Our provincial crop protection service lends spraying equipment to village teams who work small, wet or terraced fields. We invite designs for a six-rotor agricultural spraying drone, 500 a year.

1. Carry 20 litres (20 kg) of liquid and spray it all within one flight.
2. Fly 0.13 hours from a full load on one of our packs: 51.8 V, 20 Ah, 6.7 kg, 198 × 76 × 323 mm. The pack's contacts face down, under a nose near its top.
3. Weigh no more than 30 kg with battery and empty tank. Full lift must be at least 1.7 times the loaded weight, for gusts.
4. Tank and battery are changed from above, in gloves and without tools.
5. One person folds it without tools, to fit a truck space of 1.2 × 1.0 m and 1.1 m high.
6. It stands loaded on a 15° slope, keeps nozzles and tank outlet above 150 mm stubble, and survives a landing at twice its loaded weight.
7. A nozzle that catches the crop with 20 N must not break its mounting.
8. Pesticide, sun and daily washing with a garden hose must not harm it.
9. At dusk the pilot must see the aircraft's outline and its flight state.
10. Our depots replace arms, blades, nozzles and pump with hand tools.
11. Tenders are compared on price first. We expect a plain machine in the middle of the market, and no premium materials where ordinary ones serve.
12. The maker is a small metal and plastics workshop. Its moulds open straight, without slides or unscrewing cores, and expensive tools can't be spread over many pieces.

---

**1. What the limits put on each arm and leg**

At 30 kg empty, the loaded aircraft weighs 50 kg, or 490 N. That is 82 N a rotor in hover, and 1.7 times the weight needs 139 N. I design each arm for 155 N. A landing at twice the weight puts 2 × 490 / 4 = 245 N on each leg.

**2. Large, slow rotors, because the battery is fixed**

The pack holds 51.8 × 20 = 1,036 Wh. Smaller, faster propellers would shorten the arms but need more hover power. I choose 737 mm. Neighbouring motors stand at least 792 mm apart, so the tips clear by about 54 mm.

I estimate 75 N at 2,820 rpm and 3 N m, and 155 N at 4,050 rpm and 6.2 N m. The direct-drive motor is rated at 3.3 N m and peaks at 7. At the 82 N limit, hover takes 3 × 82 / 75 = 3.3 N m, which uses the whole rating. That leaves no margin on an estimate: the windings' heat must be measured in a hover at full weight, and a motor of higher rating chosen if they run too hot. Full thrust draws 6.2 / 0.095 = 65 A from an 80 A controller.

Each blade pulls about 2,000 N. A steel bush, 10 mm across and 5 mm long, spreads this to 40 MPa in the glass-filled nylon.

**3. A body built round a hole**

A central plate with the tank slung below would be simple, but the tank would have to leave downward, between the legs. Instead, two 25 × 50 mm extruded beams leave the middle open. Across their ends, pairs of 2 mm aluminium decks form two boxes for arms and electronics. Carbon plate would be lighter but dearer.

Full thrust bends a side arm by 155 N × 631 mm = 98 N m at its clamp. The decks lie 52 mm apart and take this as 1.9 kN of push and pull in their planes.

**4. Side arms that fold past each other**

Folded level, the front and rear arms on one side would lie in the same place. I lean their pins 21° from upright. Front arms then swing back and up, and rear arms forward and down, into plastic hooks. At their motors, the folded arms lie 195 mm above and below the arm plane. End arms fold straight down.

A latch lever would load the pivot. A threaded sleeve instead draws the two halves of the joint face to face, so the pivot's tongue carries little flight load. It takes seven turns of 3 mm pitch. The joint is hollow, so the cables run inside; a coil in the tube pays out as the arm folds.

The 40 × 36 mm arm tubes are aluminium. The six weigh 1.8 kg, against 1.0 kg in carbon, which is a premium material for a small saving. At its inner end a long one carries 155 × 497 = 77 N m, or 36 MPa on 2,160 mm³.

**5. Tank and battery balance each other**

The full tank (22 kg) sits 38 mm ahead of the middle and the 6.7 kg battery 95 mm behind it. Their moments are 8.2 and 6.2 N m, so they nearly cancel. With the tank empty, 5.5 N m remain, for which the rotors trim by about 2 N each at most.

- The HDPE tank rests by its shoulders on rubber pads. Below the shoulders, only 10 mm separates it from the battery, so two tunnels tie its broad faces together against swelling.
- The battery stands on two acetal rests, so its contacts carry no weight. Each rest sits on a deck finger with a 58 mm wing screwed to the beam. At twice the weight, 66 N × 33.5 mm gives 57 MPa in the wing.
- The battery latches. The tank relies on its weight and depth in the frame.

**6. Nozzles in the downwash**

A separate boom would need its own folding frame. I hang two nozzles under each side motor, eight in all. At 0.4 L/min each, they empty 20 litres in 6.3 minutes. The pump is rated at 5 L/min and 3.5 bar. Each drop can swing aside, across the arm. Along the arm, 20 N at the nozzle, 240 mm below the pivot, puts 4.8 N m into the stem, or 24 MPa at its cross hole.

**7. Power, signals and water**

At 28 kg empty, hover takes 79 N a rotor and about 6.3 kW, or 122 A. Two copper straps feed the rear distribution board from the battery socket; two 16 mm² leads through the right beam feed the front one. Six arms at full thrust draw 390 A, within the socket's 400 A for ten seconds.

Foam seals close the covers round the arms, and the boxes drain below. The boards are varnished. Hoses run outside, 10 mm on the suction side, then 8 and 6 mm. The compass stands on a 130 mm mast, away from the battery currents. A green lamp ends each arm, and a state lamp faces the rear.

**8. Legs tied across**

The legs lean out by 12.5° for a 555 mm track. Untied, a hard landing would bend each leg by about 30 N m at its socket. A cross bar between the braces cuts this to about 245 × sin 12.5° × 141 mm / 2 = 3.7 N m.

**Making it at 500 a year**

- Beams, clamps and motor mounts start as extrusions, so that sawing gives most of their form. The fold joints are turned and milled.
- Decks and bulkheads are laser cut: no tool to pay for.
- Controller housings and leg sockets are die cast, with straight draft and drilled holes.
- Covers, blades, hooks, tees and drop fittings are moulded in straight-opening tools.
- Cap threads are cut on the lathe, since there is no unscrewing core.
- The tank is rotationally moulded; a blow mould costs too much at this number.
- Motors, controllers, arm tubes, pump, nozzles, connectors and avionics are bought.

**Assembly and service**

1. Fit boards and posts to the lower decks, and screw these to the beams. Add bulkheads and feed leads.
2. Fit landing gear and hooks.
3. Build and wire each arm on the bench, then screw its clamp down and plug it in.
4. Close the upper decks, tighten the clamp bolts and fit the covers.
5. Fit pump, sensors, drops and hoses from outside.
6. Test the motors, then fit propellers, tank and battery.

The pump unplugs and unscrews from below with the box shut. An arm needs its box opened.

**Check against the brief**

1. Payload: met; the tank has room for 24.2 litres. Spraying it in one flight: to be tested together with the flight time; it takes 6.3 minutes, against 7.8 in the air.
2. Flight time: to be tested. At 79 N a rotor, 6.3 kW for 0.13 h takes 819 Wh, 79% of the pack; at the 30 kg limit, with 82 N a rotor, it would be about 85%.
3. Mass: estimated at 28 kg from a sum by assemblies, to be weighed. Lift: 930 N is 1.9 times the weight even at the 30 kg limit, if a thrust test confirms it.
4. Changing the battery: met from above and without tools. In gloves it isn't shown: a thumb must push the latch's 16 mm leaf about 7 mm into a 19 mm slot. This is to be tested with thick gloves, and leaf and slot made wider if they don't fit. Changing the tank: missed in part. It lifts out without tools, but its suction hose must first be released by hand at the elbow underneath, which then shuts. A dip tube must take the suction out at the top, to a self-sealing coupling worked in gloves. The tank has no latch, so it could fall out in a rollover. A strap with a glove-sized buckle must tie it to the beams. The dip tube's seal in the tank and the strap's anchors have to be worked out, and a way for hose and strap past the folded arms and blades.
5. Folding: met, at about 0.95 × 0.77 m and 0.95 m high against 1.2 × 1.0 m and 1.1 m, with the blades folded. Rear arms must fold before front ones, with their drops swung aside.
6. Slope: met; the skids reach 230 mm each way and the centre of mass lies below the arm plane, which gives over 19°. Stubble: met; the outlet elbow clears the ground by 193 mm and the nozzle tips by 336 mm. Landing: the tubes hold by calculation, since even at the skids' ends 245 N × 146 mm on 375 mm³ gives 95 MPa, and 6061-T6 yields at 240 MPa; sockets and tees are to be drop tested.
7. Snagged nozzle: the stem holds, with 24 MPa against the same 240 MPa; the nylon fork and flange and the nozzle's own acetal thread are to be tested.
8. Washing, sun and chemicals: to be tested. The covers' ASA is made for sun; the tank's HDPE and the caps' PP need UV-stabilised grades, which aren't specified yet.
9. Lamps: fitted; visibility to be tested.
10. Repair: met with hand tools, but an arm is slow. Its box has twelve long clamp bolts.
11. Price: not costed; material, bought pieces, labour and each machine's share of the tools have to be added up before the tender. Ordinary materials: met; the arm tubes are aluminium, which bears 36 MPa and weighs only 0.8 kg more than carbon.
12. Workshop: met for the moulds' shapes, since none needs a slide or an unscrewing core. The cost of the tools is not worked out.

Three more weak spots remain. A hand's 3 N m on the sleeve gives less than 1 kN, while the butt face needs several to stay shut at full thrust. The sleeve therefore works as a loaded nut, and its wear is to be tested. An O-ring only brakes it in its last turn, so a catch must keep it from unscrewing in flight. It has to hold wherever the sleeve comes tight and let go in gloves, and its form is still to be worked out. The main battery rail has no fuse and relies on the pack's own protection. A fuse at the socket must back this up, yet carry 390 A for ten seconds. Its rating and its place in the rear box have to be worked out. There is no stop button either: the pilot disarms by radio, then pulls the battery. The flight controller must therefore be set to stop the rotors by itself if the link drops on the ground, and to land under power if it drops in the air.

The model that follows lacks the dip tube with its coupling, the strap, the catch and the fuse; all five steps hold up its release.

1. Draw and load-test the strap and the catch.
2. Choose the fuse from melting curves.
3. Take the propellers off, run the motors and switch off the pilot's radio: they must stop. Repeat it in a low hover over empty ground: the aircraft must land under power, not drop.
4. Change tanks in gloves, see that the pump primes, and fold arms and blades past the new hose and strap.
5. Shake an arm, with its motor on, through all rotor speeds; look for resonance and for cracks at the screw holes.

design.py (build123d, millimetres) builds the pieces and their assembly, and ends with product, the parts list, where each made piece names the folder of its shop programs. Its other words: bodies: what moves as one, the first standing still; joins: how the copies of a body hold; joints: a tree, each at 0 in the pose drawn; stops: copies that meet at the end of a range; followers: pushed along until they touch; cables: drawn only; order: each copy with the way it comes from, and how far; show: about six seconds of the product at work; limbs: a latch, tab or flap that bends as part of its piece; carries: the load of its use; yearly: how many are made in a year; spec: the ratings, loads, sizes and flows of such a product; drives: what moves each axis; tools: tool points with their payload; balances: it walks, flies, swims or balances. Part 1 of 4:

FILE: design.py
"""Six-rotor crop spraying drone with a plug-in 20 litre tank and a plug-in battery."""
import functools
import math
from collections import defaultdict

from build123d import *


# Layout. Heights count from the plane of the arm tubes; the battery end is the rear, toward -y.
ARM_HEIGHT = 635
SIDE_MOTOR, SIDE_HEADING, SIDE_REACH = (745, 412), 20, 625  # reach: from the root's shoulder to the rotor's axis
END_MOTOR, END_REACH = 680, 437
TUBE_D, TUBE_BORE = 40, 36
M3_CLEAR, M4_CLEAR, BOLT_HOLE = 3.4, 4.5, 4.1  # BOLT_HOLE: close, for M4 cross bolts
TAPPING_PILOT, TAPPING_CLEAR = 2.8, 3.9  # for 3.5 mm thread-forming screws
DRAFT = 1

# Beams and decks
BEAM_X, BEAM_W, BEAM_H, BEAM_L, BEAM_WALL, BEAM_FLANGE = 145.5, 25, 50, 294, 1.6, 2.4
BEAM_RIB_W, BEAM_RIB_H, HOOK_RIB_H = 8, 6.5, 6  # screw ribs inside the beam
BEAM_NOTCH_L, BEAM_NOTCH_H, BEAM_NOTCH_R, TRIM_T, TRIM_LEG = 9, 36, 5, 1, 1.4  # cable way at each end, and the rubber trim on its edge
DECK_T, DECK_START, DECK_INSET = 2, 112, 5
DECK_SCREW_Y = (120, 130, 140)
HALF_H = BEAM_H / 2
DECK_TOP = HALF_H + DECK_T
CLAMP_W, CLAMP_L, CLAMP_GAP, CLAMP_BOLT_X, CLAMP_BOLT_Y = 60, 36, 0.8, 12, 25
CLAMP_PILOT, CLOCK_HEAD_HOLE = 7.2, 8.5  # in the decks: round the heads of the screws that close a clamp, which locate it, and of the one that clocks the root
BULKHEAD_Y, BULKHEAD_T, BULKHEAD_TAB_X, BULKHEAD_TAB_W, BULKHEAD_PLAY = 135, 1.5, 114, 10, 0.15  # it shuts an end box toward the tank
SEAL_T, SEAL_R, SEAL_SQUEEZE = 6, 29, (1.5, 2, 0.8)  # foam, squeezed 30% between the root, the cover's arch and the deck
CLAMP_MID = -SEAL_T - CLAMP_L / 2
POST_D, POST_PILOT_L, POST_CHAMFER, TANK_PLAY = 10, 14, 0.3, 1  # guide posts
REST_FLOOR, REST_BORE, REST_LEAD = 3, 7, 0.6  # the battery's rests on two of them
PAD_L, PAD_W, PAD_T = 120, 16, 6  # rubber under the tank's shoulders

# Covers
COVER_END, COVER_FACE, COVER_BULGE, COVER_BULGE_W = 110, 239, 3, 38
COVER_SIDE, COVER_END_X = 51, 165  # the crease beside a side arm, from its axis; half the width at the open end
COVER_RIM, COVER_SHOULDER, COVER_TOP, COVER_HIP = -31, 44, 55, 42
COVER_WALL, COVER_DRAFT, COVER_EDGE_R, COVER_CORNER_R = 2.5, 1.5, 6, 14
COVER_BOSSES = [(side * x, y) for side in (1, -1) for x, y in ((92, 218), (156, 155))]  # clear of all leads
COVER_BOSS_D, ACCESS_D = 7, 9  # holes in the lower decks, through which the covers' screws are reached and the boxes drain
BATTERY_NOTCH = [(52, 187, 6), (64, 138, 5), (104, 138, 4), (108, COVER_END, 5)]
COVER_MOUTH = [(160.8, COVER_END - 5, 0), (160.8, 140, 0), (120, 196, 0)]  # toward the tank it is open below the upper deck
TANK_NOTCH = [(135, 131, 16), (153, COVER_END, 5)]

# Fold joint: x along the arm from the root's shoulder, the pin toward -z
PIN_X, PIN_DROP, PIN_D, PIN_BORE, LUG_W, LUG_R = 57, 30, 6, 6.1, 30, 8
SPIGOT_L, ROOT_BORE, ROOT_WIDE_BORE, ROOT_BORE_STEP, CLOCK_HOLE = 44, 34, 41, 5, 4.2
BARREL_D, COLLAR_X, COLLAR_D, NOSE_X, BUTT_X, ROOT_CHAMFER = 47, 45, 55, 77, 95, 0.5
BARREL_SCREW_X, BARREL_RING_X, SEAM_W, SEAM_DEEP = (12, 32), (6, 22, 38), 1.5, 0.5
SLOT_W, SLOT_X, SLOT_R, TONGUE_W, TONGUE_TOP, TONGUE_LOW = 14, 44, 4.5, 11.5, -12, -22.6
BRAKE_T = 1.5  # a rubber washer on each side of the tongue, squeezed by a sixth, brakes the fold with about 4 N m
# The sleeve is a union nut: it screws onto the root's nose, and its cone draws the knuckle's flange against the root's butt face.
LOCK_D, LOCK_CORE, LOCK_PITCH, LOCK_TURNS, LOCK_PLAY, THREAD_FLANK = 50, 47.6, 3, 7, 0.2, 15  # a stub trapezoidal thread, greased
LOCK_LEAD, LOCK_RELIEF, LOCK_RELIEF_D = 1.3, 3.5, 47
FLANGE_D, FLANGE_RUN_OUT, CONE_END = 47.5, 12, 126.9  # the cone of 45 degrees ends at the tube's diameter
RING_X, RING_BORE, RING_CORD, RING_GROOVE_D, RING_GROOVE_W = 120.5, 43, 1.5, 44.3, 2  # an O-ring on the flange keeps the sleeve from shaking loose
LAND_X, LAND_D, LAND_BORE, LAND_LEAD = 118, 46.5, 46.8, 1  # it lies on a step, which the sleeve's thread passes clear of, and grips in the last turn
CORE_D, SIGNAL_D, CORE_R, SIGNAL_R = 5.5, 2, 3, 4.8  # an arm's loom: two silicone cores and the throttle pair, so far from its middle
COIL_X, COIL_R, COIL_TURNS, COIL_RAMP = (184, 412), 14.5, 3, 60  # the loom lies coiled in the tube, and pays out 70 as the arm folds
KNUCKLE_END, KNUCKLE_BORE, PLUG_D, PLUG_L, PLUG_LEAD = 128, 31, 35.8, 55, 0.8  # the plug is bonded into the arm's tube
ARM_SCREW_X = (156, 174)  # two screws clock the tube on the plug and back up the bond; the first stops the sleeve
SLEEVE_D, SLEEVE_X, SLEEVE_L, SLEEVE_CHAMFER = 61, NOSE_X + 1, 52, 2
SLEEVE_THREAD_L, SLEEVE_BORE, SLEEVE_LIP = 17, LOCK_CORE + LOCK_PLAY, 40.6
FLUTES, FLUTE_R, FLUTE_DEPTH = 12, 4, 1
FOLD_LEAN, SIDE_FOLD, END_FOLD = 21, 118, {"front": 116.5, "rear": 126}  # side arms fold into their hooks; end arms go down, and can be pushed on as far as the tank
HOOK_Y, HOOK_T, HOOK_WEB, HOOK_RIB = 103, 8, 2.5, 2.6  # the ribs are on the back
HOOK_CENTRE, HOOK_R, HOOK_WALL, HOOK_TAPER, HOOK_JAW = (44, 114.6), 23.5, 3.8, 0.8, 5  # from the beam's outer face; the wall thickens toward the jaws' root; where the free jaw starts
HOOK_TIPS, HOOK_BEAD_R = [(26.1, -72), (25.4, 60)], 2.6  # radius and angle; the upper bead stands 5 into the tube's way, and lets it go at about 36 N
HOOK_LEG, HOOK_HEEL, HOOK_SCREW_Z, HOOK_CELL = 10, 34, 13, 3.7  # the foot is a ladder, with a rung on each side of a screw

# Power unit: x along the arm from the rotor's axis
TUBE_END = 22
MOUNT_D, MOUNT_W, MOUNT_FROM, MOUNT_TO, MOUNT_SLIT, MOUNT_FLAT = 47, 48, -28, 53, 2, 9
SADDLE_W, SADDLE_LOW, SADDLE_TOP, SADDLE_FROM = 50, 20.5, 26, -67
EAR_W, EAR_LOW, EAR_FROM, EAR_TO, FOOT_W, FOOT_T = 16, -42, -10, 44, 30, 5
PINCH_X, PINCH_Z = (-4, 12), -30.5
TUBE_SCREW_X, LENS_SCREW_X, MOUNT_SEAM_X, MOUNT_SEAM_ARC = 3, 44, (-14, 25), 45  # the seams run so many degrees up and down each flank
LOOM_HOLE_X, LOOM_HOLE_D, LOOM_BUSH_BORE = 31, 25, 14  # the loom's plug passes the hole, and a slit bush follows it
HOUSING_TO, HOUSING_H, HOUSING_WALL, HOUSING_ROOF = 47, 22, 2, 3
HOUSING_SCREWS = [(x, y) for x in (42, -42) for y in (20.5, -20.5)]
HOUSING_BOSS_D, TURRET_TO, TURRET_W, TURRET_H = 7.4, -47, 42, 14
PHASE_X, PHASE_D, PHASE_LEAD, PHASE_PLUG_D, PHASE_PLUG_L, VENT_HOLE_D = -29, 19, 4, 16, 17, 9  # the motor plugs straight down into its controller
MOTOR_Z = SADDLE_TOP + HOUSING_H
MOTOR_D, MOTOR_H, MOTOR_BASE_D, MOTOR_BASE_T, MOTOR_PCD = 87, 40, 76, 5, 36
STATOR_D, STATOR_H, STATOR_SLOTS, BEARING_TUBE_D = 81, 20, 36, 30
SHAFT_D, BEARING_D, BEARING_W, BEARING_Z = 12, 24, 6, (3, 24)  # 6901 bearings
HUB_T, HUB_R, HUB_END_R, HUB_POST_D, HUB_PCD, HUB_PILOT_D = 12, 18, 10, 30, 23, 10
HUB_CBORE_D, HUB_CBORE_L, HUB_CHAMFER = 11, 5.5, 1
PIVOT_R, WASHER_D, WASHER_T, BLADE_ROOT_R, BLADE_ROOT_T, BLADE_BORE = 32, 18, 2, 15.5, 5.5, 10  # the root is as thick as nylon moulds soundly
BUSH_BORE, BUSH_L = 6.1, 5  # a steel bush spreads the blade's 2,000 N of pull
STACK_T = BLADE_ROOT_T + 2 * WASHER_T
PLATE_T, PLATE_R = 5, 15
BLADE_SCREW_L = HUB_T - HUB_CBORE_L + STACK_T + PLATE_T - 1  # the shoulder ends short of the nut, which sets the friction
PROP_D, BLADE_LAND, BLADE_CAMBER, BLADE_SWING = 737, 0.8, 0.05, 111
# A rotor lifts 75 N at 2,820 rpm and 3 N m, and 155 N at 4,050 rpm and 6.2 N m: twice the loaded weight from all six.
BLADE_TIP = PROP_D / 2 - PIVOT_R
# The neck rises at the 2.3 degrees to which lift and pull cone the blade, so that it is pulled and hardly bent.
BLADE_ROWS = [  # from the pivot: leading edge, trailing edge, pitch angle, thickness, height of the chord line
    (5, 14, -14, 0, 5.1, 0), (18, 16, -16, 2, 5.3, 0.4), (36, 18, -21, 10, 5.2, 1.1), (58, 22, -33, 17, 4.9, 2), (82, 25, -45, 19, 4.7, 2.7),
    (102, 26, -47, 18, 4.4, 2.8), (130, 25, -41, 16.5, 4.2, 2.3), (165, 23, -34, 15, 3.9, 1), (200, 21, -29, 13.5, 3.6, -1), (240, 18, -24, 12, 3.2, -3.5),
    (280, 14, -20, 11, 2.7, -6.5), (312, 9, -17, 10, 2.2, -9.5), (BLADE_TIP, 1, -14, 9, 1.6, -12)]
LENS_D, LENS_RIM, LENS_DOME, LENS_WALL, LENS_SPIGOT_D, LENS_SPIGOT_L = 46, 6, 6, 2.2, 39.8, 15
LENS_TAB_W, LENS_TAB_LOW = 16, -42
LAMP_BOARD_D, LAMP_BOARD_T, LAMP_LEAD_Y = 34, 1.6, 8
TIE_X, TIE_W, TIE_T, TIE_DROP = (222, 522), 4.8, 1.3, 33

# Spray drops: z from the arm's axis
DROP_X, DROP_PLATE, DROP_SCREWS = 18, (36, 30, 4), [(12, 11.5), (-12, -11.5)]
STEM_D, STEM_BORE, STEM_L, STEM_PLUG_D, STEM_PLUG_L = 18, 15, 126.5, 14.9, 20
STEM_SCREW_CLEAR, STEM_SCREW_PILOT = 3.2, 2.3
STEM_GAP, STEM_PIVOT, DROP_EAR_T, DROP_EAR_R, DROP_SWING = 5.5, 7, 4, 7, 101.5  # a drop swings aside for transport, or if it is knocked
FORK_HALF, FORK_W, FORK_H, FORK_FALL, FORK_WALL = 75, 18, 12, 22, 2.5
STEM_TOP = EAR_LOW - DROP_PLATE[2] - STEM_GAP
FORK_Z = STEM_TOP - STEM_L
NOZZLE_THREAD, NOZZLE_PITCH, NOZZLE_L, NOZZLE_CAP_H = 10, 1, 62, 22  # M10 x 1
SPLITTER_AT = (-17, 0, -128)
HOSE_D, BRANCH_D, SUCTION_D, HOSE_Z, FOLD_LOOP_Z = 8, 6, 10, -40, -72
LONG_LOOP_Z, PUMP_LOOP_Z = -118, -125  # the front arms fold up, away from their hoses, which have more slack: the left one under its fold, the right one under the pump

# Landing gear
LEG_D, LEG_BORE, LEG_Y, LEG_LEAN = 20, 17, 84, 12.5
SOCKET_D, SOCKET_L, SOCKET_SEAT, SOCKET_FLANGE, SOCKET_SCREW_Y, SOCKET_BOLT = 26, 46, 6, 6, 20, 30
SOCKET_BORE, SOCKET_LEAD, SOCKET_END = LEG_D + 0.1, 0.6, SOCKET_SCREW_Y + 5.1  # the flange ends in a flat for the gate
BRACE_Z, SKID_L, FOAM_D, FOAM_L = -482, 460, 30, 110
TEE_WALL, TEE_HALF, TEE_BRANCH, TEE_SCREW, TEE_GAP, TEE_LOW, TEE_HIGH = 3, 21, 34, 16.8, 0.8, 5, 8.5
PEG_D, PEG_L, PEG_HOLE, PEG_BRANCH = 4.4, 3, 4.5, 24  # pegs in each tee half key both its tubes against turning and sliding
BRACE_DOWN, SKID_DOWN = ((-z - HALF_H) / math.cos(math.radians(LEG_LEAN)) for z in (BRACE_Z, FOAM_D / 2 - ARM_HEIGHT))  # along the leg
BRACE_X = BEAM_X + BRACE_DOWN * math.sin(math.radians(LEG_LEAN))
LEG_L, BRACE_L, CROSS_BAR_L = SKID_DOWN - SOCKET_SEAT - LEG_D / 2, 2 * LEG_Y - LEG_D, 2 * BRACE_X - LEG_D

# Tank
TANK_Y, TANK_WALL, TANK_R = 38, 3.2, 25
TANK_UPPER, TANK_LOWER = (294, 180), (240, 170)
TANK_SEAT, TANK_SHOULDER, TANK_TOP, TANK_HIP = HALF_H + PAD_T, 205, 232, 30
TANK_FLOOR, TANK_SUMP, OUTLET_END, OUTLET_D, TANK_LIP = -358, -388, -408, 46, 5.5
TANK_GROOVE, TANK_TICKS = (16, 8), [83 + 20.3 * k for k in range(6)]  # the groove's floor and depth; a tick for each litre from 17 to 22
TUNNEL_Z, TUNNEL_D, TUNNEL_DRAFT = (-90, -205), 36, 2  # two tunnels behind the battery tie the broad faces together
TANK_SWELL = 3  # the front decks leave this much more room before the middle of the tank's face
HANDLE_PATH, HANDLE_W, HANDLE_BLEND, NECK_BLEND, TANK_BLEND = [(-126, 200), (-104, 287), (37, 287), (68, 215)], 27, 4, 8, 2
NECK_AT, NECK_LEAN, NECK_D, NECK_L = (100, 0, 226), 20, 74, 64
CAP_D, CAP_H, CAP_WALL, CAP_RIBS, CAP_PITCH, CAP_RIB_H = 86, 24, 3, 16, 6, 1.1
RIDGE_TURNS, RIDGE_DEEP, RIDGE_FOOT = 2, 0.4, 0.54  # trapezoidal threads; depth and foot in pitches
RIDGE_PLAY, RIDGE_END_PLAY = 0.4, 0.6  # on the radius, and along the neck
CAP_LEAD, CAP_SEAT = 1.8, 1.5  # the rim's chamfer; the gasket's seat, under which a relief one pitch wide lies. The caps' threads are cut on the lathe, for want of an unscrewing core
GASKET_GAP, GASKET_T, LINER_T = 2, 2.5, 3  # a hand squeezes the outlet's soft silicone by 20%, and the filler's closed-cell foam by 33%
FILLER_GASKET, OUTLET_GASKET = (NECK_D + 0.1, NECK_D - 14), (OUTLET_D, 23)  # outside and bore
VENT_D, VENT_X = 8, -10
OUTLET_CAP_D, OUTLET_CAP_H, OUTLET_PITCH, PORT_D, PORT_PITCH, PORT_L = 57, 19, 5, 13.16, 1.337, 8  # G1/4 port
PORT_TOP = OUTLET_CAP_H - CAP_WALL + PORT_L
TANK_POSTS = [(TANK_LOWER[0] / 2 - TANK_R + (TANK_R + POST_D / 2 + TANK_PLAY) * math.sqrt(0.5), TANK_Y + end * (TANK_LOWER[1] / 2 - TANK_R + (TANK_R + POST_D / 2 + TANK_PLAY) * math.sqrt(0.5))) for end in (-1, 1)]

# Battery
BATTERY_W, BATTERY_D, BATTERY_Y, BATTERY_LOW, BATTERY_TOP = 198, 76, -95, -237, 86
BATTERY_POST, BATTERY_GROOVE, GROOVE_FLARE = (99.5, -80), 10.6, (4, 14)  # the grooves' mouths flare so much a side, over this height
LATCH_Y, LATCH_W, LATCH_T, LATCH_ROOT, LATCH_TOP, LATCH_ROOM, LATCH_BARB, LATCH_SWING = -99, 16, 0.8, -14, 50, 8, 4.5, 6  # on the left side, it catches 3 under the upper deck
NOSE_W, NOSE_END, NOSE_LOW = 90, -182, 42
REST_H = NOSE_LOW - DECK_TOP
FINGER_X, FINGER_TIP = BEAM_X - BEAM_W / 2 - DECK_INSET, -TANK_POSTS[0][1] - 6  # the rear decks' fingers
WING_X, WING_END, WING_R, WING_SCREW_Y = BEAM_X + BEAM_W / 2 - DECK_INSET, HOOK_Y - HOOK_T / 2 - 3, 5, -BATTERY_POST[1]  # their wings end short of the hooks
DOCK_Y, DOCK_BODY, DOCK_SCREW_X, DOCK_PINS, DOCK_PIN_D, DOCK_PIN_L = 160, (40, 22), 28, 9, 10, 16  # the battery's socket
DOCK_FLANGE, DOCK_GASKET_T, DOCK_GASKET_GAP, DOCK_DATA_Y, DOCK_DATA_D = (70, 30, 8), 1, 0.8, 7, 3

# Electrics and plumbing; y counts outward in each end box
BOARD_L, BOARD_W, BOARD_T, BOARD_Y, STANDOFF_L, STANDOFF_D = 170, 44, 2.4, 161, 12, 4.2
BOARD_HOLES = [(side * x, y) for side in (1, -1) for x, y in ((81, -18), (54, 3))]
BOARD_BARE_D = 7.5  # round each of these screws no layer has copper, since the battery's planes are unfused
BOARD_Z = STANDOFF_L - DECK_TOP
ARM_SOCKETS = [(BOARD_L / 2, 10, 0), (0, 13, 90), (-BOARD_L / 2, 10, 180)]  # mouth and heading
XT90_W, XT90_H, XT90_L, XT90_OUT, XT90_PINS, POWER_HOLE = 22, 11, 24, 14, (19, 10.9), 4  # its pins: behind the mouth, and apart
TERMINAL_X, TERMINAL_Y, TERMINAL_D, TERMINAL_H, TERMINAL_HOLE = 42, -8, 12, 12, 6  # an M5 terminal for each pole
TERMINAL_TOP = BOARD_Z + BOARD_T + TERMINAL_H
FEED_D, LUG_T, LUG_L, LUG_BARREL_D, LUG_HEADINGS = 8, 2, 28, 8.6, {1: 25, -1: 14}  # the front board's leads and their ring lugs
SIGNAL_AT, AUX_AT, PACK_AT = (67, -13), (-70, -13), (55, -15)  # sealed sockets on top of the board
OUTLETS, OUTLET_Y = {"pump": -18, "sense": -36, "level": -54}, 15  # sealed M8 sockets under it, which reach out through the deck
# IEC 61076-2-104: the pump's socket has three poles and the 5 V ones have four, so that no plug fits the other voltage.
M8_D, M8_HOLE, M8_OUT, M8_THREAD_L, M8_RING_L = 10, 10.2, 6, 6.5, 11
M8_PLUG_D, M8_PLUG_L, M8_PLUG_TURN, M8_PLUG_ARM = 12.5, 43, 19, 24
PUMP_AT, PUMP_SCREWS, PUMP_AXIS = (58, 146), [(x, y) for x in (32, -32) for y in (16, 44)], -28
METER_AT, LEVEL_AT, HOSE_TEES = (-20, 146), (108, 146), [(-72, 146), (-72, 198), (-72, -198)]
CONTROLLER_AT, CONTROLLER, CONTROLLER_PAD_T = (0, 166), (72, 48, 17), 3
POWER_AT, RADIO_AT, SIGNAL_SLOT, POWER_SLOT = (-84, 188), (98, 150), (62, 148), (-86, 152)
MAST_AT, MAST_H, MAST_D, MAST_BORE, MAST_FOOT, MAST_SCREW_Y = (-52, 175), 130, 10, 6, (34, 7), 11.5  # it lifts the compass clear of the battery's currents, behind the tank
STATE_LAMP_X, STATE_LAMP_SCREW_Y = 55, 226
METER_SCREWS, LEVEL_SCREW, PUMP_FOOT, SENSOR_FOOT, CLINCH_HOLE = [(14, 13), (-14, 13)], (-4, 23), 8, 4, 4.2  # screwed from below, into nuts pressed into the deck

UP = (Align.CENTER, Align.CENTER, Align.MIN)
DOWN = (Align.CENTER, Align.CENTER, Align.MAX)
ALONG_X, ALONG_Y = (0, 90, 0), (-90, 0, 0)


def tan(degrees):
    return math.tan(math.radians(degrees))


def polar(r, degrees):
    return r * math.cos(math.radians(degrees)), r * math.sin(math.radians(degrees))


def rounded(corners, inset=0, plane=Plane.XY):
    """A face from anticlockwise corners (x, y, radius), with every side moved inward by inset."""
    points, radii = [], []
    for a, b, c in zip(corners[-1:] + corners[:-1], corners, corners[1:] + corners[:1]):
        u, v = (Vector(b[0] - a[0], b[1] - a[1]).normalized(), Vector(c[0] - b[0], c[1] - b[1]).normalized())
        points.append(Vector(b[0], b[1]) + Vector(-u.Y - v.Y, u.X + v.X) * (inset / (1 + u.dot(v))))
        radii.append(b[2] and max(b[2] - math.copysign(1, u.cross(v).Z) * inset, 0.8))
    arcs = []
    for a, b, c, r in zip(points[-1:] + points[:-1], points, points[1:] + points[:1], radii):
        u, v = (a - b).normalized(), (c - b).normalized()
        half = math.acos(u.dot(v)) / 2
        arcs.append((b + u * (r / math.tan(half)), b + (u + v).normalized() * (r / math.sin(half) - r), b + v * (r / math.tan(half))))
    edges = []
    for arc, following, r in zip(arcs, arcs[1:] + arcs[:1], radii):
        edges += ([Edge.make_three_point_arc(*arc)] if r else []) + [Edge.make_line(arc[2], following[0])]
    return plane * Face(Wire(edges))


def both_sides(half):
    """Corners on the +x side, followed by their mirror images."""
    return half + [(-x, y, r) for x, y, r in reversed(half)]


def box_corners(x0, x1, y0, y1, r):
    return [(x0, y0, r), (x1, y0, r), (x1, y1, r), (x0, y1, r)]


def lozenge(middle_r, end_r, reach):
    """A large circle and two small ones at +-reach on x, joined by their tangents."""
    lean = math.degrees(math.acos((middle_r - end_r) / reach))
    (x0, y0), (x1, y1) = polar(middle_r, lean), polar(end_r, lean)
    with BuildSketch() as outline:
        with BuildLine():
            for s in (1, -1):
                ThreePointArc((s * (reach + x1), -s * y1), (s * (reach + end_r), 0), (s * (reach + x1), s * y1))
                Line((s * (reach + x1), s * y1), (s * x0, s * y0))
                ThreePointArc((s * x0, s * y0), (0, s * middle_r), (-s * x0, s * y0))
                Line((-s * x0, s * y0), (-s * (reach + x1), s * y1))
        make_face()
    return outline.sketch


def turned(profile, axis=Axis.Z):
    """A solid of revolution from (radius, z) corners, or from (x, radius) corners about Axis.X."""
    with BuildPart() as solid:
        with BuildSketch(Plane.XZ):
            Polygon(*profile, align=None)
        revolve(axis=axis)
    return solid.part


def helix_turn(pitch, r, width, radii, flank):
    """One right-hand turn of a trapezoid, from +x at z = 0. It lies between two radii, has this width at r, and narrows outward by the flank angle."""
    with BuildPart() as turn:
        with BuildSketch(Plane.XZ):
            Polygon(*[(radii[k], s * (width / 2 - (radii[k] - r) * tan(flank))) for k, s in ((0, -1), (1, -1), (1, 1), (0, 1))], align=None)
        sweep(path=Helix(pitch, pitch, r, mode=Mode.PRIVATE), is_frenet=True)
    return turn.part


def tube(d, bore, length):
    with BuildPart() as piece:
        with BuildSketch():
            Circle(d / 2)
            Circle(bore / 2, mode=Mode.SUBTRACT)
        extrude(amount=length)
    return piece.part


# ---------------------------------------------------------------- body
END_ROOT = Pos(0, END_MOTOR - END_REACH) * Rot(0, 0, 90)
SIDE_ROOTS = [Pos(s * SIDE_MOTOR[0], SIDE_MOTOR[1]) * Rot(0, 0, 90 - s * (90 - SIDE_HEADING)) * Pos(-SIDE_REACH, 0) for s in (1, -1)]
BOX_ROOTS = [SIDE_ROOTS[0], END_ROOT, SIDE_ROOTS[1]]  # the three arms of an end box, in the order of ARM_SOCKETS
CLAMP_BOLTS = [(CLAMP_MID + a * CLAMP_BOLT_X, b * CLAMP_BOLT_Y) for a in (1, -1) for b in (1, -1)]
DECK_SCREWS = [(s * BEAM_X, y) for s in (1, -1) for y in DECK_SCREW_Y]
WING_SCREWS = [(s * BEAM_X, WING_SCREW_Y) for s in (1, -1)]
REAR_POSTS = [(s * x, -y) for s in (1, -1) for x, y in (BATTERY_POST, TANK_POSTS[0])]
FRONT_POSTS = [(s * TANK_POSTS[1][0], TANK_POSTS[1][1]) for s in (1, -1)]
PUMP_NUTS, SENSOR_NUTS = ([(at[0] + x, at[1] + y) for at, screws in units for x, y in screws] for units in ([(PUMP_AT, PUMP_SCREWS)], [(METER_AT, METER_SCREWS), (LEVEL_AT, [LEVEL_SCREW])]))
GROMMET_HOLES, GROMMET_HOLE = [SIGNAL_SLOT, (-SIGNAL_SLOT[0], SIGNAL_SLOT[1]), POWER_SLOT], 16  # in the front upper deck; the plugs pass before the grommets go in
FITTED_OUTLETS = {False: list(OUTLETS), True: ["sense"]}  # the rear board serves only the state lamp
STATE_LAMP_SCREWS = [(-STATE_LAMP_X + dx, STATE_LAMP_SCREW_Y) for dx in (-6, 6)]


def beam_section():
    """Box with a screw rib inside the top and the bottom, and two inside the outer wall (+x)."""
    with BuildSketch() as section:
        RectangleRounded(BEAM_W, BEAM_H, 1)
        with BuildSketch(mode=Mode.SUBTRACT) as void:
            Rectangle(BEAM_W - 2 * BEAM_WALL, BEAM_H - 2 * BEAM_FLANGE)
            with Locations((0, HALF_H), (0, -HALF_H)):
                Rectangle(BEAM_RIB_W, 2 * BEAM_RIB_H, mode=Mode.SUBTRACT)
            with Locations((BEAM_W / 2, HOOK_SCREW_Z), (BEAM_W / 2, -HOOK_SCREW_Z)):
                Rectangle(2 * HOOK_RIB_H, BEAM_RIB_W - 1, mode=Mode.SUBTRACT)
            fillet(void.vertices(), 0.8)
    return section.sketch


def beam_holes():
    """Tapped holes as (mouth, direction, thread); the beam lies along x, with its outer face toward +y."""
    decks = [((e * y, 0, s * HALF_H), (0, 0, -s), 4) for e in (1, -1) for y in DECK_SCREW_Y for s in (1, -1)]
    wings = [((e * WING_SCREW_Y, 0, HALF_H), (0, 0, -1), 4) for e in (1, -1)]  # one beam serves both sides; the tank pad covers the spare hole
    legs = [((e * LEG_Y + s * SOCKET_SCREW_Y, 0, -HALF_H), (0, 0, 1), 4) for e in (1, -1) for s in (1, -1)]
    hooks = [((e * HOOK_Y, BEAM_W / 2, s * HOOK_SCREW_Z), (0, -1, 0), 3) for e in (1, -1) for s in (1, -1)]
    return decks + wings + legs + hooks


def make_side_beam():
    with BuildPart() as beam:
        extrude(Plane.YZ * beam_section(), BEAM_L / 2, both=True)
        with BuildSketch(Plane.XZ.offset(BEAM_W / 2)):
            with Locations((BEAM_L / 2, 0), (-BEAM_L / 2, 0)):
                RectangleRounded(2 * BEAM_NOTCH_L, BEAM_NOTCH_H, BEAM_NOTCH_R)
        extrude(amount=-2 * BEAM_WALL, mode=Mode.SUBTRACT)
        for at, way, size in beam_holes():
            with Locations(Plane(at, z_dir=way)):
                Cylinder(size / 2, BEAM_RIB_H + 0.1, align=UP, mode=Mode.SUBTRACT)
    return beam.part


def make_edge_trim():
    """It sits on the floor of a cable way, x toward the beam's end."""
    with BuildPart() as trim:
        with BuildSketch():
            with Locations((TRIM_T, 0)):
                RectangleRounded(TRIM_T + TRIM_LEG, BEAM_WALL + 2 * TRIM_T, 0.8, align=(Align.MAX, Align.CENTER))
            Rectangle(TRIM_LEG, BEAM_WALL - 0.2, align=(Align.MAX, Align.CENTER), mode=Mode.SUBTRACT)
        extrude(amount=BEAM_NOTCH_H / 2 - BEAM_NOTCH_R, both=True)
    return trim.part


def make_bulkhead():
    """It stands between the beams with a tab in each deck at each end, and is sealed in with a bead of sealant."""
    with BuildPart() as wall:
        with BuildSketch():
            Rectangle(2 * (BEAM_X - BULKHEAD_PLAY) - BEAM_W, BEAM_H - BULKHEAD_PLAY)
            with GridLocations(2 * BULKHEAD_TAB_X, 0, 2, 1):
                RectangleRounded(BULKHEAD_TAB_W, 2 * DECK_TOP - BULKHEAD_PLAY, 1)
        extrude(amount=BULKHEAD_T)
    return wall.part


def box_outline(start):
    """Half of an end box's outline at the cover's rim, from y = start out to the end arm."""
    face = SIDE_ROOTS[0] * Pos(-1, 0)
    crease = (face * Pos(0, -COVER_SIDE)).position
    corner_x = face.position.X - (COVER_FACE - face.position.Y) * tan(SIDE_HEADING)
    start_x = COVER_END_X + (crease.X - COVER_END_X) * (start - COVER_END) / (crease.Y - COVER_END)
    return [(start_x, start, 0), (crease.X, crease.Y, COVER_CORNER_R), (corner_x, COVER_FACE, COVER_CORNER_R),
            (COVER_BULGE_W + 3 * COVER_BULGE, COVER_FACE, 8), (COVER_BULGE_W, COVER_FACE + COVER_BULGE, 8)]


def deck_outline(rear, upper):
    with BuildSketch() as deck:
        add(rounded(both_sides([(BEAM_X + BEAM_W / 2 + DECK_INSET - 1, DECK_START - DECK_INSET, 0)] + box_outline(0)[1:]), DECK_INSET))
        if not upper:  # a tongue under each arm's seal
            with Locations([root * Pos(-SEAL_T, 0) for root in BOX_ROOTS]):
                RectangleRounded(2 * SEAL_T, 2 * SEAL_R, 1)
        if rear:  # two fingers reach forward beside the battery, to the tank's corners
            with Locations((0, DECK_START + 1)):
                Rectangle(2 * FINGER_X, DECK_START + 1 - FINGER_TIP, align=(Align.CENTER, Align.MAX))
            if upper:  # the battery stands on them, so each has a wing that is screwed down on its beam
                add(rounded(both_sides([(WING_X, FINGER_TIP, WING_R), (WING_X, WING_END, WING_R), (FINGER_X, WING_END, WING_R), (FINGER_X, DECK_START, WING_R),
                                        (WING_X, DECK_START, 0), (WING_X, DECK_START + 1, 0)])))
            with Locations((0, -BATTERY_Y - 20)):
                RectangleRounded(BATTERY_W + 3, BATTERY_D + 43, 2, mode=Mode.SUBTRACT)
        with Locations((0, -TANK_Y if rear else TANK_Y)):
            RectangleRounded(TANK_LOWER[0] + 4, TANK_LOWER[1] + 4, TANK_R + 2, mode=Mode.SUBTRACT)
            if not rear:
                RectangleRounded(TANK_LOWER[0] - 10, TANK_LOWER[1] + 4 + 2 * TANK_SWELL, TANK_R + 2 * TANK_SWELL, mode=Mode.SUBTRACT)
        with Locations(REAR_POSTS if rear else FRONT_POSTS):
            Circle(POST_D / 2 - 0.2)
            Circle(TAPPING_CLEAR / 2, mode=Mode.SUBTRACT)
        with Locations(DECK_SCREWS + (WING_SCREWS if rear and upper else []) + [root * Pos(x, y) for root in BOX_ROOTS for x, y in CLAMP_BOLTS]):
            Circle(M4_CLEAR / 2, mode=Mode.SUBTRACT)
        for y, d in ((CLAMP_BOLT_Y, CLAMP_PILOT), (0, CLOCK_HEAD_HOLE)) if upper else ((-CLAMP_BOLT_Y, CLAMP_PILOT), (CLAMP_BOLT_Y, M4_CLEAR)):
            with Locations([root * Pos(CLAMP_MID, y) for root in BOX_ROOTS]):
                Circle(d / 2, mode=Mode.SUBTRACT)
        with Locations(COVER_BOSSES):
            Circle((TAPPING_CLEAR if upper else ACCESS_D) / 2, mode=Mode.SUBTRACT)
        with Locations([(s * BULKHEAD_TAB_X, BULKHEAD_Y + BULKHEAD_T / 2) for s in (1, -1)]):
            SlotOverall(BULKHEAD_TAB_W + 2.5, BULKHEAD_T + 2 * BULKHEAD_PLAY, mode=Mode.SUBTRACT)
        if not upper:
            for spots, d in (([(x, BOARD_Y + y) for x, y in BOARD_HOLES], STANDOFF_D), ([(OUTLETS[name], BOARD_Y + OUTLET_Y) for name in FITTED_OUTLETS[rear]], M8_HOLE),
                             ([(-x, -y) for x, y in HOSE_TEES[2:]] if rear else HOSE_TEES[:2], TAPPING_CLEAR), (STATE_LAMP_SCREWS, M3_CLEAR) if rear else (PUMP_NUTS + SENSOR_NUTS, CLINCH_HOLE)):
                with Locations(spots):
                    Circle(d / 2, mode=Mode.SUBTRACT)
        elif rear:
            with Locations((0, DOCK_Y)):
                RectangleRounded(DOCK_BODY[0] + 0.6, DOCK_BODY[1] + 0.6, 3, mode=Mode.SUBTRACT)
                with GridLocations(2 * DOCK_SCREW_X, 0, 2, 1):
                    Circle(M4_CLEAR / 2, mode=Mode.SUBTRACT)
        else:
            with Locations(GROMMET_HOLES):
                Circle(GROMMET_HOLE / 2, mode=Mode.SUBTRACT)
    return deck.sketch


def deck(rear, upper):
    with BuildPart() as plate:
        extrude(deck_outline(rear, upper), DECK_T, dir=(0, 0, 1))
    return plate.part


def make_rear_upper_deck():
    return deck(True, True)


def make_rear_lower_deck():
    return deck(True, False)


def make_front_upper_deck():
    return deck(False, True)


def make_front_lower_deck():
    return deck(False, False)


def clamp_section():
    with BuildSketch() as section:
        with Locations((0, CLAMP_GAP / 2)):
            RectangleRounded(CLAMP_W, HALF_H - CLAMP_GAP / 2, 1, align=(Align.CENTER, Align.MIN))
        Circle(TUBE_D / 2, mode=Mode.SUBTRACT)
    return section.sketch


def make_clamp_half():
    with BuildPart() as clamp:
        extrude(Plane.YZ * clamp_section(), CLAMP_L / 2, both=True)
        with GridLocations(2 * CLAMP_BOLT_X, 2 * CLAMP_BOLT_Y, 2, 2):
            Cylinder(M4_CLEAR / 2, HALF_H, align=UP, mode=Mode.SUBTRACT)
        for y, d in ((0, 4), (CLAMP_BOLT_Y, M4_CLEAR), (-CLAMP_BOLT_Y, 4)):  # M4 to clock the root; a clear and a tapped hole, which meet their opposites in the other half
            with Locations((0, y)):
                Cylinder(d / 2, HALF_H, align=UP, mode=Mode.SUBTRACT)
    return clamp.part


def arch(r, low):
    """A half circle on two legs that flare by the draft."""
    with BuildSketch() as outline:
        with BuildLine():
            x, y = polar(r, DRAFT)
            ThreePointArc((x, y), (0, r), (-x, y))
            Polyline((-x, y), (-x - (y - low) * tan(DRAFT), low), (x + (y - low) * tan(DRAFT), low), (x, y))
        make_face()
    return outline.sketch


def make_arm_seal():
    on_root, on_cover, on_deck = SEAL_SQUEEZE
    with BuildPart() as seal:
        extrude(arch(SEAL_R + on_cover, -HALF_H - on_deck), SEAL_T)
        Cylinder(TUBE_D / 2 - on_root, SEAL_T, align=UP, mode=Mode.SUBTRACT)
    return seal.part


def make_battery_rest():
    with BuildPart() as rest:
        Cylinder(POST_D / 2, REST_H, align=UP)
        chamfer(rest.faces().sort_by(Axis.Z)[-1].edges(), REST_LEAD)
        with Locations((0, 0, REST_H)):
            CounterBoreHole(TAPPING_CLEAR / 2, REST_BORE / 2, REST_H - REST_FLOOR)
    return rest.part


def make_guide_post():
    with BuildPart() as post:
        Cylinder(POST_D / 2, BEAM_H, align=UP)
        chamfer(post.edges().filter_by(GeomType.CIRCLE), POST_CHAMFER)
        with Locations(Plane.XY.offset(BEAM_H), Plane.YX):
            Hole(TAPPING_PILOT / 2, POST_PILOT_L)
    return post.part


def make_tank_pad():
    with BuildPart() as pad:
        extrude(rounded(box_corners(-PAD_W / 2, PAD_W / 2, -PAD_L / 2, PAD_L / 2, 3)), PAD_T)
    return pad.part


@functools.cache
def cover_body(rear, wall):
    """The cover as a solid (wall = 0), or the room inside it."""
    outline, rim = both_sides(box_outline(COVER_END - 70)), COVER_RIM - bool(wall)
    shoulder, lean = COVER_SHOULDER - 0.85 * wall, lambda z: wall + (z - COVER_RIM) * tan(COVER_DRAFT)
    notch = both_sides([(220, 0, 0), (220, COVER_END, 0)] + (BATTERY_NOTCH if rear else TANK_NOTCH)[::-1])
    with BuildPart() as body:
        loft([rounded(outline, lean(rim), Plane.XY.offset(rim)), rounded(outline, lean(shoulder), Plane.XY.offset(shoulder)),
              rounded([(x, y, r and r + (COVER_HIP if k not in (3, 6) else -COVER_HIP / 8)) for k, (x, y, r) in enumerate(outline)], COVER_HIP + wall / 8, Plane.XY.offset(COVER_TOP - wall))], ruled=True)
        fillet([e for e in body.edges().filter_by_position(Axis.Z, shoulder - 0.1, shoulder + 0.1) if e.center().Y > COVER_END - 50], COVER_EDGE_R - wall)
        add(drafted(notch, COVER_RIM - 2, COVER_TOP + 2, -DRAFT, -wall), mode=Mode.SUBTRACT)
    return body.part


def cover(rear):
    with BuildPart() as shell:
        add(cover_body(rear, 0))
        add(cover_body(rear, COVER_WALL), mode=Mode.SUBTRACT)
        add(drafted(both_sides(COVER_MOUTH), COVER_RIM - 1, DECK_TOP + 3), mode=Mode.SUBTRACT)
        for root in BOX_ROOTS:
            extrude(root * (Plane.YZ.offset(2) * arch(SEAL_R, COVER_RIM - 1)), -SEAL_T - 3, mode=Mode.SUBTRACT)
        with BuildPart(mode=Mode.ADD):
            with Locations([(x, y, DECK_TOP) for x, y in COVER_BOSSES]):
                Cone(COVER_BOSS_D / 2 - 0.2, COVER_BOSS_D / 2 + 0.2, COVER_TOP - DECK_TOP, align=UP)
                Cone(TAPPING_PILOT / 2, TAPPING_PILOT / 2 - 0.25, COVER_TOP - DECK_TOP, align=UP, mode=Mode.SUBTRACT)
            add(cover_body(rear, COVER_WALL / 2), mode=Mode.INTERSECT)
        for y, d in () if rear else ((0, MAST_BORE), (MAST_SCREW_Y, M3_CLEAR), (-MAST_SCREW_Y, M3_CLEAR)):
            with Locations((MAST_AT[0], MAST_AT[1] + y, COVER_TOP)):
                Hole(d / 2, COVER_WALL)
    return shell.part


def make_rear_cover():
    return cover(True)


def make_front_cover():
    return cover(False)


def drafted(corners, z0, z1, degrees=DRAFT, inset=0):
    """A prism from z0 to z1 whose sides lean inward."""
    return Solid.make_loft([rounded(corners, inset + abs(z - z0) * tan(degrees), Plane.XY.offset(z)).outer_wire() for z in (z0, z1)], ruled=True)


def hook_skin():
    """x outward from the beam's outer face, y along the beam's height; the plain face lies on z = 0."""
    (x, y), outer, lean = HOOK_CENTRE, HOOK_R + HOOK_WALL, HOOK_T * tan(DRAFT)
    toe = -HOOK_SCREW_Z - HOOK_CELL - HOOK_RIB / 2
    with BuildPart() as hook:
        add(drafted([(0, toe, 1), (HOOK_LEG, toe, 2), (HOOK_LEG, HOOK_HEEL, 15), (x - 6, y - HOOK_R, 0), (x - HOOK_R - 3.5, y + HOOK_JAW, 0),
                     (-BEAM_W, HOOK_HEEL + 4, 2), (-BEAM_W, HOOK_HEEL, 1), (0, HOOK_HEEL, 1)], 0, -HOOK_T, DRAFT / 2 + 0.1))
        with Locations((x - HOOK_TAPER, y)):
            Cone(outer - lean, outer, HOOK_T, align=DOWN)
        with Locations(HOOK_CENTRE):
            Cone(HOOK_R + lean, HOOK_R, HOOK_T, align=DOWN, mode=Mode.SUBTRACT)
        mouth = [(0, 0), polar(2 * outer, HOOK_TIPS[0][1]), (2 * outer, 0), polar(2 * outer, HOOK_TIPS[1][1])]
        add(drafted([(x + u, y + v, 0) for u, v in mouth], 0, -HOOK_T, -DRAFT), mode=Mode.SUBTRACT)
        with Locations([Vector(HOOK_CENTRE) + Vector(polar(*tip)) for tip in HOOK_TIPS]):  # the beads lead the tube in and out
            Cone(HOOK_BEAD_R - lean, HOOK_BEAD_R, HOOK_T, align=DOWN)
    return hook.part


HOOK_RUNGS = [s * HOOK_SCREW_Z + t * HOOK_CELL for s in (-1, 1) for t in (-1, 1)] + [HOOK_HEEL + HOOK_RIB / 2]
HOOK_TRUSS = [[corner[:2] for corner in box_corners(HOOK_RIB / 2, HOOK_LEG - HOOK_RIB / 2, low, high, 0)] for low, high in zip(HOOK_RUNGS, HOOK_RUNGS[1:])] + [
    [(-24, 35.3), (1.3, 35.3), (-10.3, 63)], [(1.3, 35.3), (9.4, 35.3), (23, 63), (-10.3, 63)], [(-10.3, 63), (23, 63), (34.6, 87.5), (24.5, 96.5), (2.4, 88)],
    [(2.4, 88), (24.5, 96.5), (19.4, 105), (17.8, 111), (14.1, 111)]]


def hook_moulding():
    with BuildPart() as hook:
        add(hook_skin())
        for cell in HOOK_TRUSS:
            extrude(rounded([(x, y, 2.2) for x, y in cell], HOOK_RIB / 2, Plane.XY.offset(-HOOK_T)), HOOK_T - HOOK_WEB, taper=DRAFT, mode=Mode.SUBTRACT)
    return hook.part


def make_arm_hook():
    with BuildPart() as hook:
        add(hook_moulding())
        with Locations([Location((0, s * HOOK_SCREW_Z, -HOOK_T / 2), ALONG_X) for s in (1, -1)]):
            Cylinder(M3_CLEAR / 2, 4 * HOOK_LEG, mode=Mode.SUBTRACT)
    return hook.part


# ---------------------------------------------------------------- fold joint
CLOCK_ANGLES = [0] + [s * (90 + t * FOLD_LEAN) for s in (1, -1) for t in (1, -1)]  # one root serves all six places


LOCK_MID_R, LOCK_GROOVE_W = (LOCK_D + LOCK_CORE) / 4, (LOCK_PITCH + LOCK_PLAY) / 2
NOSE_GROOVE_X = NOSE_X + LOCK_RELIEF - 1  # where the nose's groove ends, in the relief
SLEEVE_GROOVE_Z = NOSE_GROOVE_X - SLEEVE_X - LOCK_PITCH / 2 + LOCK_PLAY / 2 - 0.01  # the sleeve's bears on the flank that faces the collar


def root_section():
    with BuildSketch() as section:
        Circle(COLLAR_D / 2)
        RectangleRounded(LUG_W, PIN_DROP + LUG_R + 1, 1, align=(Align.CENTER, Align.MAX))
        Circle(ROOT_BORE / 2, mode=Mode.SUBTRACT)
    return section.sketch


def lug_line():
    """The edge of the lugs seen along the pin, from the collar's inner face to its outer one."""
    pin, low = Vector(PIN_X, -PIN_DROP), -COLLAR_D / 2 - 0.5
    with BuildLine() as edge:
        Line((COLLAR_X, low), pin + Vector(polar(LUG_R, 219)))
        RadiusArc(pin + Vector(polar(LUG_R, 219)), pin + Vector(polar(LUG_R, 299)), -LUG_R)
        Line(pin + Vector(polar(LUG_R, 299)), (NOSE_X, low))
    return edge.wire()


def make_root():
    r, c = TUBE_D / 2, ROOT_CHAMFER
    with BuildPart() as root:
        add(turned([(-SPIGOT_L, ROOT_BORE / 2), (-SPIGOT_L, r - c), (c - SPIGOT_L, r), (0, r), (0, BARREL_D / 2 - c), (c, BARREL_D / 2), (COLLAR_X, BARREL_D / 2),
                    (COLLAR_X, COLLAR_D / 2), (NOSE_X, COLLAR_D / 2), (NOSE_X, LOCK_RELIEF_D / 2), (NOSE_X + LOCK_RELIEF, LOCK_RELIEF_D / 2), (NOSE_X + LOCK_RELIEF, LOCK_D / 2),
                    (BUTT_X - LOCK_LEAD, LOCK_D / 2), (BUTT_X, LOCK_D / 2 - LOCK_LEAD), (BUTT_X, ROOT_WIDE_BORE / 2), (ROOT_BORE_STEP + (ROOT_WIDE_BORE - ROOT_BORE) / 2, ROOT_WIDE_BORE / 2), (ROOT_BORE_STEP, ROOT_BORE / 2)], Axis.X))
        turn = helix_turn(LOCK_PITCH, LOCK_MID_R, LOCK_GROOVE_W, (LOCK_CORE / 2, LOCK_D / 2 + 0.3), -THREAD_FLANK)
        for k in range(math.ceil((BUTT_X + 1 - NOSE_GROOVE_X) / LOCK_PITCH)):
            add(Location((NOSE_GROOVE_X + k * LOCK_PITCH, 0, 0), ALONG_X) * turn, mode=Mode.SUBTRACT)
        with BuildPart():
            extrude(Plane.YZ.offset(COLLAR_X) * root_section(), NOSE_X - COLLAR_X)
            with Locations(Location((COLLAR_X, 0, 0), ALONG_X)):
                Cylinder(ROOT_WIDE_BORE / 2, NOSE_X, align=UP, mode=Mode.SUBTRACT)
            with BuildSketch(Plane.XZ):  # the lugs, rounded about the pin
                with BuildLine():
                    edge = lug_line()
                    add(edge)
                    Polyline(edge @ 1, (NOSE_X, COLLAR_D), (COLLAR_X, COLLAR_D), edge @ 0)
                make_face()
            extrude(amount=COLLAR_D, both=True, mode=Mode.INTERSECT)
        with BuildSketch(Plane.XY.offset(-ROOT_BORE / 2)):
            with Locations((BUTT_X, 0)):
                RectangleRounded(2 * (BUTT_X - SLOT_X), SLOT_W, SLOT_R)
        extrude(amount=-PIN_DROP, mode=Mode.SUBTRACT)
        with Locations(Location((PIN_X, 0, -PIN_DROP), ALONG_Y)):
            Cylinder(PIN_D / 2, LUG_W, mode=Mode.SUBTRACT)
        with Locations([Pos(CLAMP_MID, 0) * Rot(-a, 0, 0) for a in CLOCK_ANGLES]):
            Cylinder(CLOCK_HOLE / 2, TUBE_D, align=UP, mode=Mode.SUBTRACT)
        with Locations([Location((x - SEAM_W / 2, 0, 0), ALONG_X) for x in BARREL_RING_X]):
            add(tube(COLLAR_D, BARREL_D - 2 * SEAM_DEEP, SEAM_W), mode=Mode.SUBTRACT)
        with Locations([Location((x, 0, 0), ALONG_Y) for x in BARREL_SCREW_X]):
            Cylinder(1.5, COLLAR_D, mode=Mode.SUBTRACT)
    return root.part


def knuckle_void():
    with BuildSketch() as void:
        Circle(KNUCKLE_BORE / 2)
        with Locations((0, TONGUE_TOP)):
            Rectangle(KNUCKLE_BORE, KNUCKLE_BORE, align=(Align.CENTER, Align.MAX), mode=Mode.SUBTRACT)
    return void.sketch

def tongue_line():
    """The milled edge of the tongue seen along the pin: over the top, round the pin, and up to duck inside the sleeve."""
    pin = Vector(PIN_X, -PIN_DROP)
    with BuildLine() as edge:
        Line((PIN_X + 12, TONGUE_TOP), pin + Vector(polar(LUG_R, 125)))
        ThreePointArc(pin + Vector(polar(LUG_R, 125)), pin + Vector(polar(LUG_R, 220)), pin + Vector(polar(LUG_R, -48)))
        FilletPolyline(pin + Vector(polar(LUG_R, -48)), (NOSE_X - 3, TONGUE_LOW), (BUTT_X - 0.2, TONGUE_LOW), (BUTT_X - 0.2, TONGUE_LOW - 8), radius=6)
    return edge.wire()


def make_knuckle():
    end, r, cone = KNUCKLE_END + PLUG_L, FLANGE_D / 2, CONE_END - (LAND_D - TUBE_D) / 2
    with BuildPart() as knuckle:
        add(turned([(BUTT_X, 0), (BUTT_X, r), (LAND_X - LAND_LEAD, r), (LAND_X, LAND_D / 2), (cone, LAND_D / 2), (CONE_END, TUBE_D / 2), (KNUCKLE_END, TUBE_D / 2), (KNUCKLE_END, PLUG_D / 2),
                    (end - PLUG_LEAD, PLUG_D / 2), (end, PLUG_D / 2 - PLUG_LEAD), (end, 0)], Axis.X))
        extrude(Plane.YZ.offset(BUTT_X) * knuckle_void(), end, mode=Mode.SUBTRACT)
        with BuildPart():
            with BuildSketch(Plane.XZ):
                with BuildLine():
                    edge = tongue_line()
                    add(edge)
                    Polyline(edge @ 1, edge @ 1 + Vector(2, 0), (BUTT_X + 1.8, TONGUE_TOP), edge @ 0)
                make_face()
            extrude(amount=TONGUE_W / 2, both=True)
            add(turned([(0, 0), (0, 2 * r), (BUTT_X - FLANGE_RUN_OUT, 2 * r), (BUTT_X - FLANGE_RUN_OUT, r), (BUTT_X + 1, r), (BUTT_X + 1, 0)], Axis.X), mode=Mode.INTERSECT)
        with Locations(Location((PIN_X, 0, -PIN_DROP), ALONG_Y)):
            Cylinder(PIN_BORE / 2, LUG_W, mode=Mode.SUBTRACT)
        with Locations(Location((RING_X - RING_GROOVE_W / 2, 0, 0), ALONG_X)):
            add(tube(LOCK_D, RING_GROOVE_D, RING_GROOVE_W), mode=Mode.SUBTRACT)
        with Locations([Pos(x, 0) * Rot(s * FOLD_LEAN, 0, 0) for x in ARM_SCREW_X for s in (1, -1)]):  # M4; a side arm uses the row that its roll brings level
            Cylinder(2, TUBE_D, align=DOWN, mode=Mode.SUBTRACT)
    return knuckle.part


def make_lock_ring():
    with BuildPart() as ring:
        Torus((RING_GROOVE_D + RING_CORD) / 2, RING_CORD / 2)  # stretched onto its groove
    return ring.part


def make_brake_washer():
    return tube(2 * LUG_R, PIN_D + 0.4, BRAKE_T)


def sleeve_section():
    with BuildSketch() as section:
        Circle(SLEEVE_D / 2)
        with PolarLocations(SLEEVE_D / 2 + FLUTE_R - FLUTE_DEPTH, FLUTES):
            Circle(FLUTE_R, mode=Mode.SUBTRACT)
    return section.sketch


def sleeve_bore():
    """From the threaded end to the lip, as (radius, z); the thread's relief is left out."""
    seat = [(d / 2, CONE_END - SLEEVE_X - (d - TUBE_D) / 2) for d in (LAND_BORE, SLEEVE_LIP)]
    step = [(SLEEVE_BORE / 2, LAND_X - SLEEVE_X), (LAND_BORE / 2, LAND_X + LAND_LEAD - SLEEVE_X)]
    return [(SLEEVE_BORE / 2 + LOCK_LEAD + 0.1, 0), (SLEEVE_BORE / 2, LOCK_LEAD + 0.1), *step, *seat, (SLEEVE_LIP / 2, SLEEVE_L)]


def make_lock_sleeve():
    r, c = SLEEVE_D / 2, SLEEVE_CHAMFER
    with BuildPart() as sleeve:
        add(turned([(r - c, 0), (r + 1, c + 1), (r + 1, SLEEVE_L - c - 1), (r - c, SLEEVE_L), *sleeve_bore()[::-1]]))
        extrude(sleeve_section(), SLEEVE_L, mode=Mode.INTERSECT)
        with Locations(Pos(0, 0, SLEEVE_THREAD_L) * Rot(0, 0, 100)):
            Cylinder(LOCK_D / 2 + LOCK_PLAY, LOCK_RELIEF, align=UP, mode=Mode.SUBTRACT)
        turn = helix_turn(LOCK_PITCH, LOCK_MID_R, LOCK_GROOVE_W, (SLEEVE_BORE / 2 - 0.3, (LOCK_D + LOCK_PLAY) / 2), THREAD_FLANK)
        for k in range(math.ceil((SLEEVE_THREAD_L + 3) / LOCK_PITCH)):
            add(Pos(0, 0, SLEEVE_GROOVE_Z + (k - 0.75) * LOCK_PITCH) * Rot(0, 0, 90) * turn, mode=Mode.SUBTRACT)
    return sleeve.part


def arm_tube(reach, turn):
    """Aluminium tube, bought cut and drilled in one jig; z from the knuckle's shoulder. turn: from the mount's cross hole to the knuckle's screws."""
    with BuildPart() as arm:
        add(tube(TUBE_D, TUBE_BORE, reach + TUBE_END - KNUCKLE_END))
        with Locations(Location((0, 0, reach + TUBE_SCREW_X - KNUCKLE_END), ALONG_Y)):
            Cylinder(BOLT_HOLE / 2, 2 * TUBE_D, mode=Mode.SUBTRACT)
        with Locations([Rot(0, 0, turn) * Location((0, 0, x - KNUCKLE_END), ALONG_Y) for x in ARM_SCREW_X]):
            Cylinder(BOLT_HOLE / 2, TUBE_D, align=UP, mode=Mode.SUBTRACT)
    return arm.part


def make_side_arm_tube():
    return arm_tube(SIDE_REACH, 0)


def make_end_arm_tube():
    return arm_tube(END_REACH, FOLD_LEAN - 90)


def make_hose_tie():
    with BuildPart() as tie:
        with BuildSketch(Plane.YZ):
            Circle(TUBE_D / 2 + TIE_T)
            with Locations((0, -TIE_DROP)):
                Circle(HOSE_D / 2 + 0.2 + TIE_T)
                Rectangle(6, TIE_DROP, align=(Align.CENTER, Align.MIN))
                Circle(HOSE_D / 2 + 0.2, mode=Mode.SUBTRACT)
            Circle(TUBE_D / 2, mode=Mode.SUBTRACT)
        extrude(amount=TIE_W / 2, both=True)
    return tie.part


# ---------------------------------------------------------------- power unit
def mount_section():
    with BuildSketch() as section:
        Circle(MOUNT_D / 2)
        Rectangle(MOUNT_W, MOUNT_FLAT)
        with Locations((0, SADDLE_TOP)):
            RectangleRounded(SADDLE_W, SADDLE_TOP - SADDLE_LOW, 0.8, align=(Align.CENTER, Align.MAX))
        with Locations((0, EAR_LOW)):
            Rectangle(EAR_W, -EAR_LOW, align=(Align.CENTER, Align.MIN))
            RectangleRounded(FOOT_W, FOOT_T, 0.8, align=(Align.CENTER, Align.MIN))
        Circle(TUBE_D / 2, mode=Mode.SUBTRACT)
    return section.sketch


def make_motor_mount():
    with BuildPart() as mount:
        extrude(Plane.YZ.offset(SADDLE_FROM) * mount_section(), MOUNT_TO - SADDLE_FROM)
        with BuildSketch(Plane.XZ):  # only the saddle runs the whole length
            Polygon((SADDLE_FROM, SADDLE_LOW), (SADDLE_FROM, EAR_LOW), (EAR_FROM, EAR_LOW), (EAR_FROM, -MOUNT_D / 2), (MOUNT_FROM, -MOUNT_D / 2), (MOUNT_FROM, SADDLE_LOW), align=None)
            Polygon((EAR_TO, EAR_LOW), (MOUNT_TO, EAR_LOW), (MOUNT_TO, -MOUNT_D / 2), (EAR_TO, -MOUNT_D / 2), align=None)
        extrude(amount=SADDLE_W, both=True, mode=Mode.SUBTRACT)
        Box(2 * MOUNT_TO, MOUNT_SLIT, -EAR_LOW, align=DOWN, mode=Mode.SUBTRACT)
        with Locations((LOOM_HOLE_X, 0, SADDLE_TOP)):
            Hole(LOOM_HOLE_D / 2, SADDLE_TOP)
        with BuildPart(mode=Mode.SUBTRACT):  # two seams round each flank
            with Locations([Location((x - SEAM_W / 2, 0, 0), ALONG_X) for x in MOUNT_SEAM_X]):
                add(tube(MOUNT_W + 2, MOUNT_D - 2 * SEAM_DEEP, SEAM_W))
            Box(2 * MOUNT_TO, SADDLE_W, 2 * polar(MOUNT_D / 2, MOUNT_SEAM_ARC)[1], mode=Mode.INTERSECT)
        with Locations([(x, y, SADDLE_TOP) for x, y in HOUSING_SCREWS]):
            Hole(1.5, SADDLE_TOP - SADDLE_LOW)
        with Locations([(DROP_X + x, y, EAR_LOW) for x, y in DROP_SCREWS]):
            Cylinder(1.5, FOOT_T, align=UP, mode=Mode.SUBTRACT)
        with Locations([Location((x, 0, PINCH_Z), ALONG_Y) for x in PINCH_X]):
            Cylinder(2, EAR_W, mode=Mode.SUBTRACT)
            Cylinder(M4_CLEAR / 2, EAR_W / 2, align=UP, mode=Mode.SUBTRACT)
        for x, d in ((TUBE_SCREW_X, 4), (LENS_SCREW_X, 3)):
            with Locations(Location((x, 0, 0), ALONG_Y)):
                Cylinder(d / 2, MOUNT_W, mode=Mode.SUBTRACT)
    return mount.part


def housing_body(wall=0):
    """The housing as a solid, or the room inside it; the turret at the inner end holds the capacitors."""
    roof = HOUSING_ROOF * bool(wall)
    with BuildPart() as body:
        extrude(rounded(box_corners(SADDLE_FROM, HOUSING_TO, -SADDLE_W / 2, SADDLE_W / 2, 4.5), wall), HOUSING_H - roof, taper=DRAFT + 0.5 * bool(wall))
        extrude(rounded(box_corners(SADDLE_FROM + 1.5, TURRET_TO, -TURRET_W / 2, TURRET_W / 2, 4), wall, Plane.XY.offset(HOUSING_H - roof)), TURRET_H + roof - wall, taper=2 * DRAFT)
        fillet(body.faces().sort_by(Axis.Z)[-1].edges(), 1 if wall else 3)
    return body.part
